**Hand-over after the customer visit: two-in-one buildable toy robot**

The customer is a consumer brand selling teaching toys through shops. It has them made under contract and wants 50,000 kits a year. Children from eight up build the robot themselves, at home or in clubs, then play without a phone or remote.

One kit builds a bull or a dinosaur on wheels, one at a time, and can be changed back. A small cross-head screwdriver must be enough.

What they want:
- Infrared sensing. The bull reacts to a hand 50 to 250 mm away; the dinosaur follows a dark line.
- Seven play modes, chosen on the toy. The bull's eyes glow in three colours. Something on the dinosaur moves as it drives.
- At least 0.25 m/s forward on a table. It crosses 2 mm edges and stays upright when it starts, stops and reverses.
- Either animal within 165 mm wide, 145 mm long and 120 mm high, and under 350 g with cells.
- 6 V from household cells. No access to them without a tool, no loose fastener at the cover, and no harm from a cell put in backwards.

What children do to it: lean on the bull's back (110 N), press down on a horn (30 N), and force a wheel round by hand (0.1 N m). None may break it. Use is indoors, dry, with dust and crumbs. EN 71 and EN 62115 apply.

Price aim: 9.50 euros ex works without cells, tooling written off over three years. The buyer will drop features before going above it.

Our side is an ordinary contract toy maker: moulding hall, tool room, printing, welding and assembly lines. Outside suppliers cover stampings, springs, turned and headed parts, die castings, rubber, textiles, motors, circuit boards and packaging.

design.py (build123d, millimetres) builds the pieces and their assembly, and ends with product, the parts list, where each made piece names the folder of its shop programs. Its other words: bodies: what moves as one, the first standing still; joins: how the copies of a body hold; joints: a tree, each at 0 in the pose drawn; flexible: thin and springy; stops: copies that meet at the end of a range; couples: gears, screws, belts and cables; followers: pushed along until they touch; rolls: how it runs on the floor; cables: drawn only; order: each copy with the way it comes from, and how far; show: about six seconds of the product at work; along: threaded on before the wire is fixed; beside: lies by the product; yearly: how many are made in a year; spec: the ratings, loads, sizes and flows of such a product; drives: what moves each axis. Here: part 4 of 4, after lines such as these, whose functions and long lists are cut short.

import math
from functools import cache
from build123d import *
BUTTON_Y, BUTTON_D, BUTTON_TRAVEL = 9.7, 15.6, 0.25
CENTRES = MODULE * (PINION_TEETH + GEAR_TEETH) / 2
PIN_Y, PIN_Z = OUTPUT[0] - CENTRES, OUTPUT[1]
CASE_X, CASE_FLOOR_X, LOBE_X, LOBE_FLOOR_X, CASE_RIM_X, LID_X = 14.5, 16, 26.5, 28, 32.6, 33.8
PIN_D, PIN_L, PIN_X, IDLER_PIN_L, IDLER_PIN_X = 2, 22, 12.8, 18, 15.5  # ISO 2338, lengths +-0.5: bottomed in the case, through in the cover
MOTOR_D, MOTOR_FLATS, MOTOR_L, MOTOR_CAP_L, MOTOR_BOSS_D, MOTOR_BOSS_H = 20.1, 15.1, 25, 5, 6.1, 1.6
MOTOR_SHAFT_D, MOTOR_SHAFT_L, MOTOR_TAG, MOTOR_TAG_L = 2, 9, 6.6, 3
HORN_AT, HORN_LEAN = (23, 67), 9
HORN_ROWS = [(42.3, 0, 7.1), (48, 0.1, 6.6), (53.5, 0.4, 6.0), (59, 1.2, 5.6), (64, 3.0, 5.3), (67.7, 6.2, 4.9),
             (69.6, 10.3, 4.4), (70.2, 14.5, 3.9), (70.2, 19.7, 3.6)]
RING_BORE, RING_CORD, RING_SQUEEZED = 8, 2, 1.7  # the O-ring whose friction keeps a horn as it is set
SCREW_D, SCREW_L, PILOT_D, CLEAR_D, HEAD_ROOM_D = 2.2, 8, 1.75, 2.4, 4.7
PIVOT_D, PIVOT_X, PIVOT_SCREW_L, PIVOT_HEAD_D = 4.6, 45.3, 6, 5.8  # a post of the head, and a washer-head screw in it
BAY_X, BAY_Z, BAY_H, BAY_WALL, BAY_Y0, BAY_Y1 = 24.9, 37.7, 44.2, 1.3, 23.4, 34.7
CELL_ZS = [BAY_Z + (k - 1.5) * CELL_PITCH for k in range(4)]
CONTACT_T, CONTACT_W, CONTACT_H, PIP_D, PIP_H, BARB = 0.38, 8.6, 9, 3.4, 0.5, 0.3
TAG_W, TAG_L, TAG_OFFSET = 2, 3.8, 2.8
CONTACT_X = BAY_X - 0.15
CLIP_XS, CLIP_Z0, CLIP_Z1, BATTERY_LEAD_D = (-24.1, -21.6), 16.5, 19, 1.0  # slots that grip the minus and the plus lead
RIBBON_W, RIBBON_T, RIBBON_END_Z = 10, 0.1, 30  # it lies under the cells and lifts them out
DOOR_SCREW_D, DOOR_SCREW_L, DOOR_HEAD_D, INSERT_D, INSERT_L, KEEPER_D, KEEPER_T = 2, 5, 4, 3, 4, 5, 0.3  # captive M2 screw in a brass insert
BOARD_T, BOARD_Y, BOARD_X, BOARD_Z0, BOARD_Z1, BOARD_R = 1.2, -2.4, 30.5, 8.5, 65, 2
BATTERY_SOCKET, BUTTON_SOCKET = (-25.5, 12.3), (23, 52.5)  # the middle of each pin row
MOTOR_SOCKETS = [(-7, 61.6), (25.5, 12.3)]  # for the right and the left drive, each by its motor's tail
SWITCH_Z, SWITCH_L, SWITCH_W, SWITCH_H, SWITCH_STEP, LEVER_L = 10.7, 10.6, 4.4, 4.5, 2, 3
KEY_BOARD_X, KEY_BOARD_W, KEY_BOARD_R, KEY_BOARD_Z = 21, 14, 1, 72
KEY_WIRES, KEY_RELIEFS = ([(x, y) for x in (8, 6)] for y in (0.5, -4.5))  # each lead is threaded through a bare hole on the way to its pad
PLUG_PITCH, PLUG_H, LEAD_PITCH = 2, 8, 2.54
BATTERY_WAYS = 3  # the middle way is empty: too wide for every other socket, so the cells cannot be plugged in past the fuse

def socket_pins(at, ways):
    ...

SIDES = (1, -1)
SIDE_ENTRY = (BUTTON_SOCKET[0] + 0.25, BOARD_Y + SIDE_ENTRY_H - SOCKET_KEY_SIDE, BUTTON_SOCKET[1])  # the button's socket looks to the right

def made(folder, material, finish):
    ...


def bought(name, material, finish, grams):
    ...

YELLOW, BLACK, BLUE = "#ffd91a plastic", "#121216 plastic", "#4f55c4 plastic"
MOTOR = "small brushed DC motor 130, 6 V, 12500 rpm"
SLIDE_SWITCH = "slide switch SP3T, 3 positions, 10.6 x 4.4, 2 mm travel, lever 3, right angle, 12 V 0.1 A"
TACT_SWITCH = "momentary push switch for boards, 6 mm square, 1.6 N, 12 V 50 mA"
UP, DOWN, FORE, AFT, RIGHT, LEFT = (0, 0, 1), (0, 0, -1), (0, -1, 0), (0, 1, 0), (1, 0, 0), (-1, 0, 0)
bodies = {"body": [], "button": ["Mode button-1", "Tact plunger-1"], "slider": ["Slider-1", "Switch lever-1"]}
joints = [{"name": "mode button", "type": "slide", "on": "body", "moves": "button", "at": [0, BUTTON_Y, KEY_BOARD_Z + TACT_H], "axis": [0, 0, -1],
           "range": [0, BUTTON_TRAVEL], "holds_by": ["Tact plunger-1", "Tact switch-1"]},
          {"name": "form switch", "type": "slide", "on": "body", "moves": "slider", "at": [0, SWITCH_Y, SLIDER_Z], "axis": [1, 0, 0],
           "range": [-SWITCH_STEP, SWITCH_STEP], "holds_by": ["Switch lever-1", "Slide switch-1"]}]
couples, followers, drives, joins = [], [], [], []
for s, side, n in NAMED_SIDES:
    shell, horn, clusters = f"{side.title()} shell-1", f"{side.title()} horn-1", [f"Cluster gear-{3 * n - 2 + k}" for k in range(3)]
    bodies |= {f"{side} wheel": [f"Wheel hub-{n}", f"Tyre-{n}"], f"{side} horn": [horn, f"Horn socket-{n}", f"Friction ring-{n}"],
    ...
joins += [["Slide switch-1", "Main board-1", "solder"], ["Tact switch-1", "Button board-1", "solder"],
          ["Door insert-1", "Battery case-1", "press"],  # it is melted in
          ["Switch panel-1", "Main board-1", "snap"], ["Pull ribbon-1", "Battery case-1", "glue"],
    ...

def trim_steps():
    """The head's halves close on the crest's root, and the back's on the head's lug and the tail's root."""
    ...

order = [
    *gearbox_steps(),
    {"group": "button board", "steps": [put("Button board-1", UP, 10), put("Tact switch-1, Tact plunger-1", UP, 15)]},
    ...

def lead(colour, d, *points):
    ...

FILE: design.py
def motor_leads():
    """From each plug to the tags at its motor's tail: over the upper motor, and under the lower one."""
    tag_x, front, rear = MOTOR_L - CASE_X + 2, PIN_Y - MOTOR_TAG, PIN_Y + MOTOR_TAG
    upper_z, lower_z = PIN_Z + CENTRES + 1, PIN_Z - CENTRES - 1
    (a, top), (b, _), (c, bottom), (e, _) = (pin for at in MOTOR_SOCKETS for pin in socket_pins(at, 2))
    return [lead("red", 0.9, ((a, PLUG_Y, top), AFT), ((a - 2.7, PLUG_Y + 2.8, top), LEFT), ((-tag_x - 0.9, front + 1.5, top - 3.4), DOWN), ((-tag_x, front, upper_z), DOWN)),
            lead("black", 0.9, ((b, PLUG_Y, top), AFT), ((b, PIN_Y, top - 1.2), AFT), ((b - 3.4, rear - 0.3, top - 1.2), LEFT),
                 ((-tag_x, rear, top - 4.6), DOWN), ((-tag_x, rear, upper_z), DOWN)),
            lead("red", 0.9, ((c, PLUG_Y, bottom), AFT), ((c - 4, PLUG_Y + 4, bottom), LEFT), ((tag_x, front + 2, bottom + 6), UP), ((tag_x, front, lower_z), UP)),
            lead("black", 0.9, ((e, PLUG_Y, bottom), AFT), ((e - 8, rear, bottom), LEFT), ((tag_x, rear, bottom + 6), UP), ((tag_x, rear, lower_z), UP))]


def button_lead(k):
    """From the plug's way k, back over the socket and up through the button board's relief hole to its pad."""
    (x, pad), (_, relief), (mouth, y, z), s = KEY_WIRES[k], KEY_RELIEFS[k], SIDE_ENTRY, 1 - 2 * k
    end, z, over = mouth + PLUG_H, z + s * PLUG_PITCH / 2, z + 7 - s * PLUG_PITCH / 2
    return lead("yellow", 0.8, ((end, y, z), RIGHT), ((end + 3 - s * 0.5, y, (z + over) / 2), UP), ((end, y, over), LEFT), ((x + 9, y + 1, over + 3), LEFT),
                ((x, BUTTON_Y + relief, KEY_BOARD_Z - 2), UP), ((x, BUTTON_Y + relief, KEY_BOARD_Z + 0.4), UP),
                ((x, BUTTON_Y + (relief + pad) / 2, KEY_BOARD_Z + 2.9), AFT), ((x, BUTTON_Y + pad, KEY_BOARD_Z), DOWN))


def battery_lead(colour, clip_x, pin, *from_tag):
    """From a contact's tag, down through its clip on the battery case and forward to the plug."""
    return lead(colour, BATTERY_LEAD_D, *from_tag, *(((clip_x, CHASE_Y, z), DOWN) for z in (CLIP_Z1 + 0.3, CLIP_Z0 - 0.3)),
                ((clip_x, CHASE_Y - 4, pin[2]), FORE), (pin, FORE))


PLUG_Y, TAG_X, TAG_Y, CHASE_Y = BOARD_Y + PLUG_H, CONTACT_T - CONTACT_X, BAY_Y0 - 1.6, BAY_Y0 - 0.7
MINUS_PIN, _, PLUS_PIN = ((x, PLUG_Y, z) for x, z in socket_pins(BATTERY_SOCKET, BATTERY_WAYS))
# Supply: four AAA cells, 6 V; 0.35 A running, 1 A with both wheels held.
#   battery lead -> J1 -> resettable fuse F1 (1.1 A hold) -> reverse guard Q3 -> power switch Q4. The form switch SW1 carries only Q4's gate
#   current: either end place turns Q4 on, and the middle place cuts everything.
# Motor rail: 6 V, from the dual H-bridge U3, which limits each motor to 0.47 A (half its stall current), through J2 to the right drive's
#   motor and J4 to the left one's, each on its own two leads.
# Logic rail: 3.3 V, 80 mA, from regulator U2: controller U1, eye lamps, infrared emitters, receivers and their amplifiers, all on the main board,
#   and the mode button through J3 and its two leads. There are no brakes or encoders.
# Battery, left motor and button are plugged with their parts in place, so their leads are as drawn, and none crosses the axle's way.
# The right drive's pair is 15 mm longer than drawn, and that loop lies in the open room over its motor
cables = [
    battery_lead("red", CLIP_XS[1], PLUS_PIN, ((TAG_X, TAG_Y, CELL_ZS[3] + TAG_OFFSET), RIGHT), ((TAG_X + 4, CHASE_Y, CELL_ZS[3] - 2), DOWN)),
    battery_lead("black", CLIP_XS[0], MINUS_PIN, ((TAG_X - 0.2, TAG_Y, CELL_ZS[0] + TAG_OFFSET - TAG_W / 2), DOWN)),
    *motor_leads(), button_lead(0), button_lead(1),
]

product = {
    "name": "Infrared robot kit, built as the bull, with the dinosaur's trim beside it",
    "yearly": 50000,
    "pieces": {
        "Right shell": made("right_shell", "ABS", YELLOW),
        "Left shell": made("left_shell", "ABS", YELLOW),
        "Visor": made("visor", "PC", "black clear"),
        "Visor peg": made("visor_peg", "ABS", YELLOW),
        "Face mask": made("face_mask", "ABS", BLACK),
        "Eye lens": made("eye_lens", "PC", "#b4f2ff plastic"),
        "Pupil": made("pupil", "ABS", "#1c3238 plastic"),
        "Sensor bezel": made("sensor_bezel", "ABS", BLACK),
        "Top cover": made("top_cover", "ABS", BLACK),
        "Mode button": made("mode_button", "ABS", "#3f74d8 plastic"),
        "Switch panel": made("switch_panel", "ABS", BLACK),
        "Slider": made("slider", "ABS", BLACK),
        "Skid": made("skid", "acetal (POM)", BLACK),
        "Battery case": made("battery_case", "ABS", BLACK),
        "Battery door": made("battery_door", "ABS", BLACK),
        "Bridge contact": made("bridge_contact", "brass C260", "nickel"),
        "End contact": made("end_contact", "brass C260", "nickel"),
        "Cell spring": made("cell_spring", "spring steel", "nickel"),
        "Gear case": made("gear_case", "PA6", BLACK),
        "Gear cover": made("gear_cover", "PA6", BLACK),
        "Motor pinion": made("motor_pinion", "PA6", "white plastic"),
        "Cluster gear": made("cluster_gear", "acetal (POM)", "white plastic"),
        "Clutch gear": made("clutch_gear", "PA6", "white plastic"),
        "Clutch hub": made("clutch_hub", "acetal (POM)", "white plastic"),
        "Output shaft": made("output_shaft", "cold-heading steel C10C", "zinc steel"),
        "Side gear": made("side_gear", "PC", "clear"),
        "Axle": made("axle", "steel C45", "nickel"),
        "Wheel hub": made("wheel_hub", "ABS", BLACK),
        "Tyre": made("tyre", "TPE", BLUE),
        "Axle cone": made("axle_cone", "ABS", YELLOW),
        "Horn socket": made("horn_socket", "ABS", YELLOW),
        "Right horn": made("right_horn", "ABS", BLACK),
        "Left horn": made("left_horn", "ABS", BLACK),
        "Right head": made("right_head", "ABS", YELLOW),
        "Left head": made("left_head", "ABS", YELLOW),
        "Crest": made("crest", "ABS", BLACK),
        "Dinosaur eye": made("dinosaur_eye", "ABS", "white plastic"),
        "Dinosaur pupil": made("dinosaur_pupil", "ABS", BLACK),
        "Right back": made("right_back", "ABS", BLACK),
        "Left back": made("left_back", "ABS", BLACK),
        "Tail": made("tail", "ABS", YELLOW),
        "Dome gear": made("dome_gear", "ABS", BLACK),
        "Dome": made("dome", "ABS", YELLOW),
        "Dome peg": made("dome_peg", "acetal (POM)", "#5c86dc plastic"),
        "Dome idler": made("dome_idler", "acetal (POM)", YELLOW),
        "Right tusk": made("right_tusk", "acetal (POM)", YELLOW),
        "Left tusk": made("left_tusk", "acetal (POM)", YELLOW),
        "Sensor hood": made("sensor_hood", "ABS", BLACK),
        "Main board": made("main_board", "FR4", "black plastic"),
        "Button board": made("button_board", "FR4", "green plastic"),
        "Motor": bought(MOTOR, "steel", "zinc steel", 16.6),
        "Motor shaft": bought(MOTOR, "steel", "steel", 0.27),
        "Gear pin": {"bought": f"ISO2338 {PIN_D}x{PIN_L}"},
        "Idler pin": {"bought": f"ISO2338 {PIN_D}x{IDLER_PIN_L}"},
        "Pull ribbon": {**bought(f"polyester ribbon {RIBBON_W} x {RIBBON_T}, cut to length", "fabric", "red fabric", 0.08), "flexible": True},
        "Friction ring": {"bought": f"ORING {RING_BORE}x{RING_CORD}"},
        "Cell": {"bought": "CELL AAA", "grams": 11.5},
        "Infrared emitter": bought("infrared LED 5 mm, 940 nm, 20 mA", "epoxy", "clear", 0.3),
        "Infrared receiver": bought("infrared phototransistor 5 mm, daylight filter, BP103BF", "epoxy", "black plastic", 0.3),
        "Slide switch": bought(SLIDE_SWITCH, "zinc steel", "zinc steel", 0.5),
        "Switch lever": bought(SLIDE_SWITCH, "pom", "black plastic", 0.04),
        "Tact switch": bought(TACT_SWITCH, "pa6", "black plastic", 0.25),
        "Tact plunger": bought(TACT_SWITCH, "pom", "grey plastic", 0.03),
        **{f"{name} {part}": bought(f"JST PH {ways}-way {kind}, keyed, 2 A", "pa6", "white plastic", 0.06 * ways)
           for name, ways, socket in (("Battery", BATTERY_WAYS, "socket"), ("Motor", 2, "socket"), ("Button", 2, "side-entry socket"))
           for part, kind in (("socket", socket), ("plug", "plug"))},
        **{f"{use} screw": {"bought": f"TAPPING {SCREW_D}x{SCREW_L}"} for use in ("Case", "Board", "Cover", "Shell", "Head", "Back")},
        "Tusk screw": {**bought(f"washer-head tapping screw {SCREW_D} x {PIVOT_SCREW_L}, head {PIVOT_HEAD_D}", "steel", "zinc steel", 0.3),
                       "threads": [{"male": True, "d": SCREW_D, "pitch": -0.99, "from": [0, 0, 0], "to": [0, 0, -PIVOT_SCREW_L]}]},
        "Door screw": {"bought": f"ISO7045 M{DOOR_SCREW_D}x{DOOR_SCREW_L}"},
        "Door insert": {"bought": f"INSERT M{DOOR_SCREW_D}x{INSERT_L}"},
        "Screw keeper": bought(f"retaining washer for captive screws M{DOOR_SCREW_D}, {KEEPER_D} x {KEEPER_T}, nylon", "pa6", "white plastic", 0.01),
    },
    "bodies": bodies,
    "joins": joins,
    "joints": joints,
    "stops": [{"joint": "mode button", "at": BUTTON_TRAVEL, "between": ["Tact plunger-1", "Tact switch-1"]},
              *({"joint": "form switch", "at": s * SWITCH_STEP, "between": ["Switch lever-1", "Slide switch-1"]} for s in SIDES)],
    "couples": couples,
    "followers": followers,
    "beside": [copy for step in trim_steps() for copy in step["put"]] + ["Sensor hood-1"],
    "drives": drives,
    "rolls": {"along": [0, -1, 0], "wheels": [["right wheel", "Tyre-1"], ["left wheel", "Tyre-2"]]},
    "cables": cables,
    "order": order,
    "show": [{"move": {"form switch": -SWITCH_STEP}, "seconds": 0.5}, {"move": {"mode button": BUTTON_TRAVEL}, "seconds": 0.3},
             {"move": {"mode button": 0}, "light": True, "seconds": 0.5}, {"move": {"right horn": 50, "left horn": 50}, "seconds": 0.8},
             {"move": {"roll": 160}, "seconds": 1.8}, {"move": {"roll": 0}, "seconds": 2.2}, {"move": {"right horn": 0, "left horn": 0}, "seconds": 0.8}],
    # Loads: a child leans on the top, pulls a horn, or forces a wheel round until the clutch slips.
    "spec": {"grams": 240, "volts": 6,
             "loads": [{"on": "Top cover-1", "newtons": 110, "way": list(DOWN)},
                       {"on": "Right horn-1", "newtons": 30, "way": list(DOWN), "at": [HORN_ROWS[5][0], HORN_AT[0], HORN_AT[1] + HORN_ROWS[5][1]]},
                       {"joint": "right wheel", "newton_metres": 0.1}]},
}
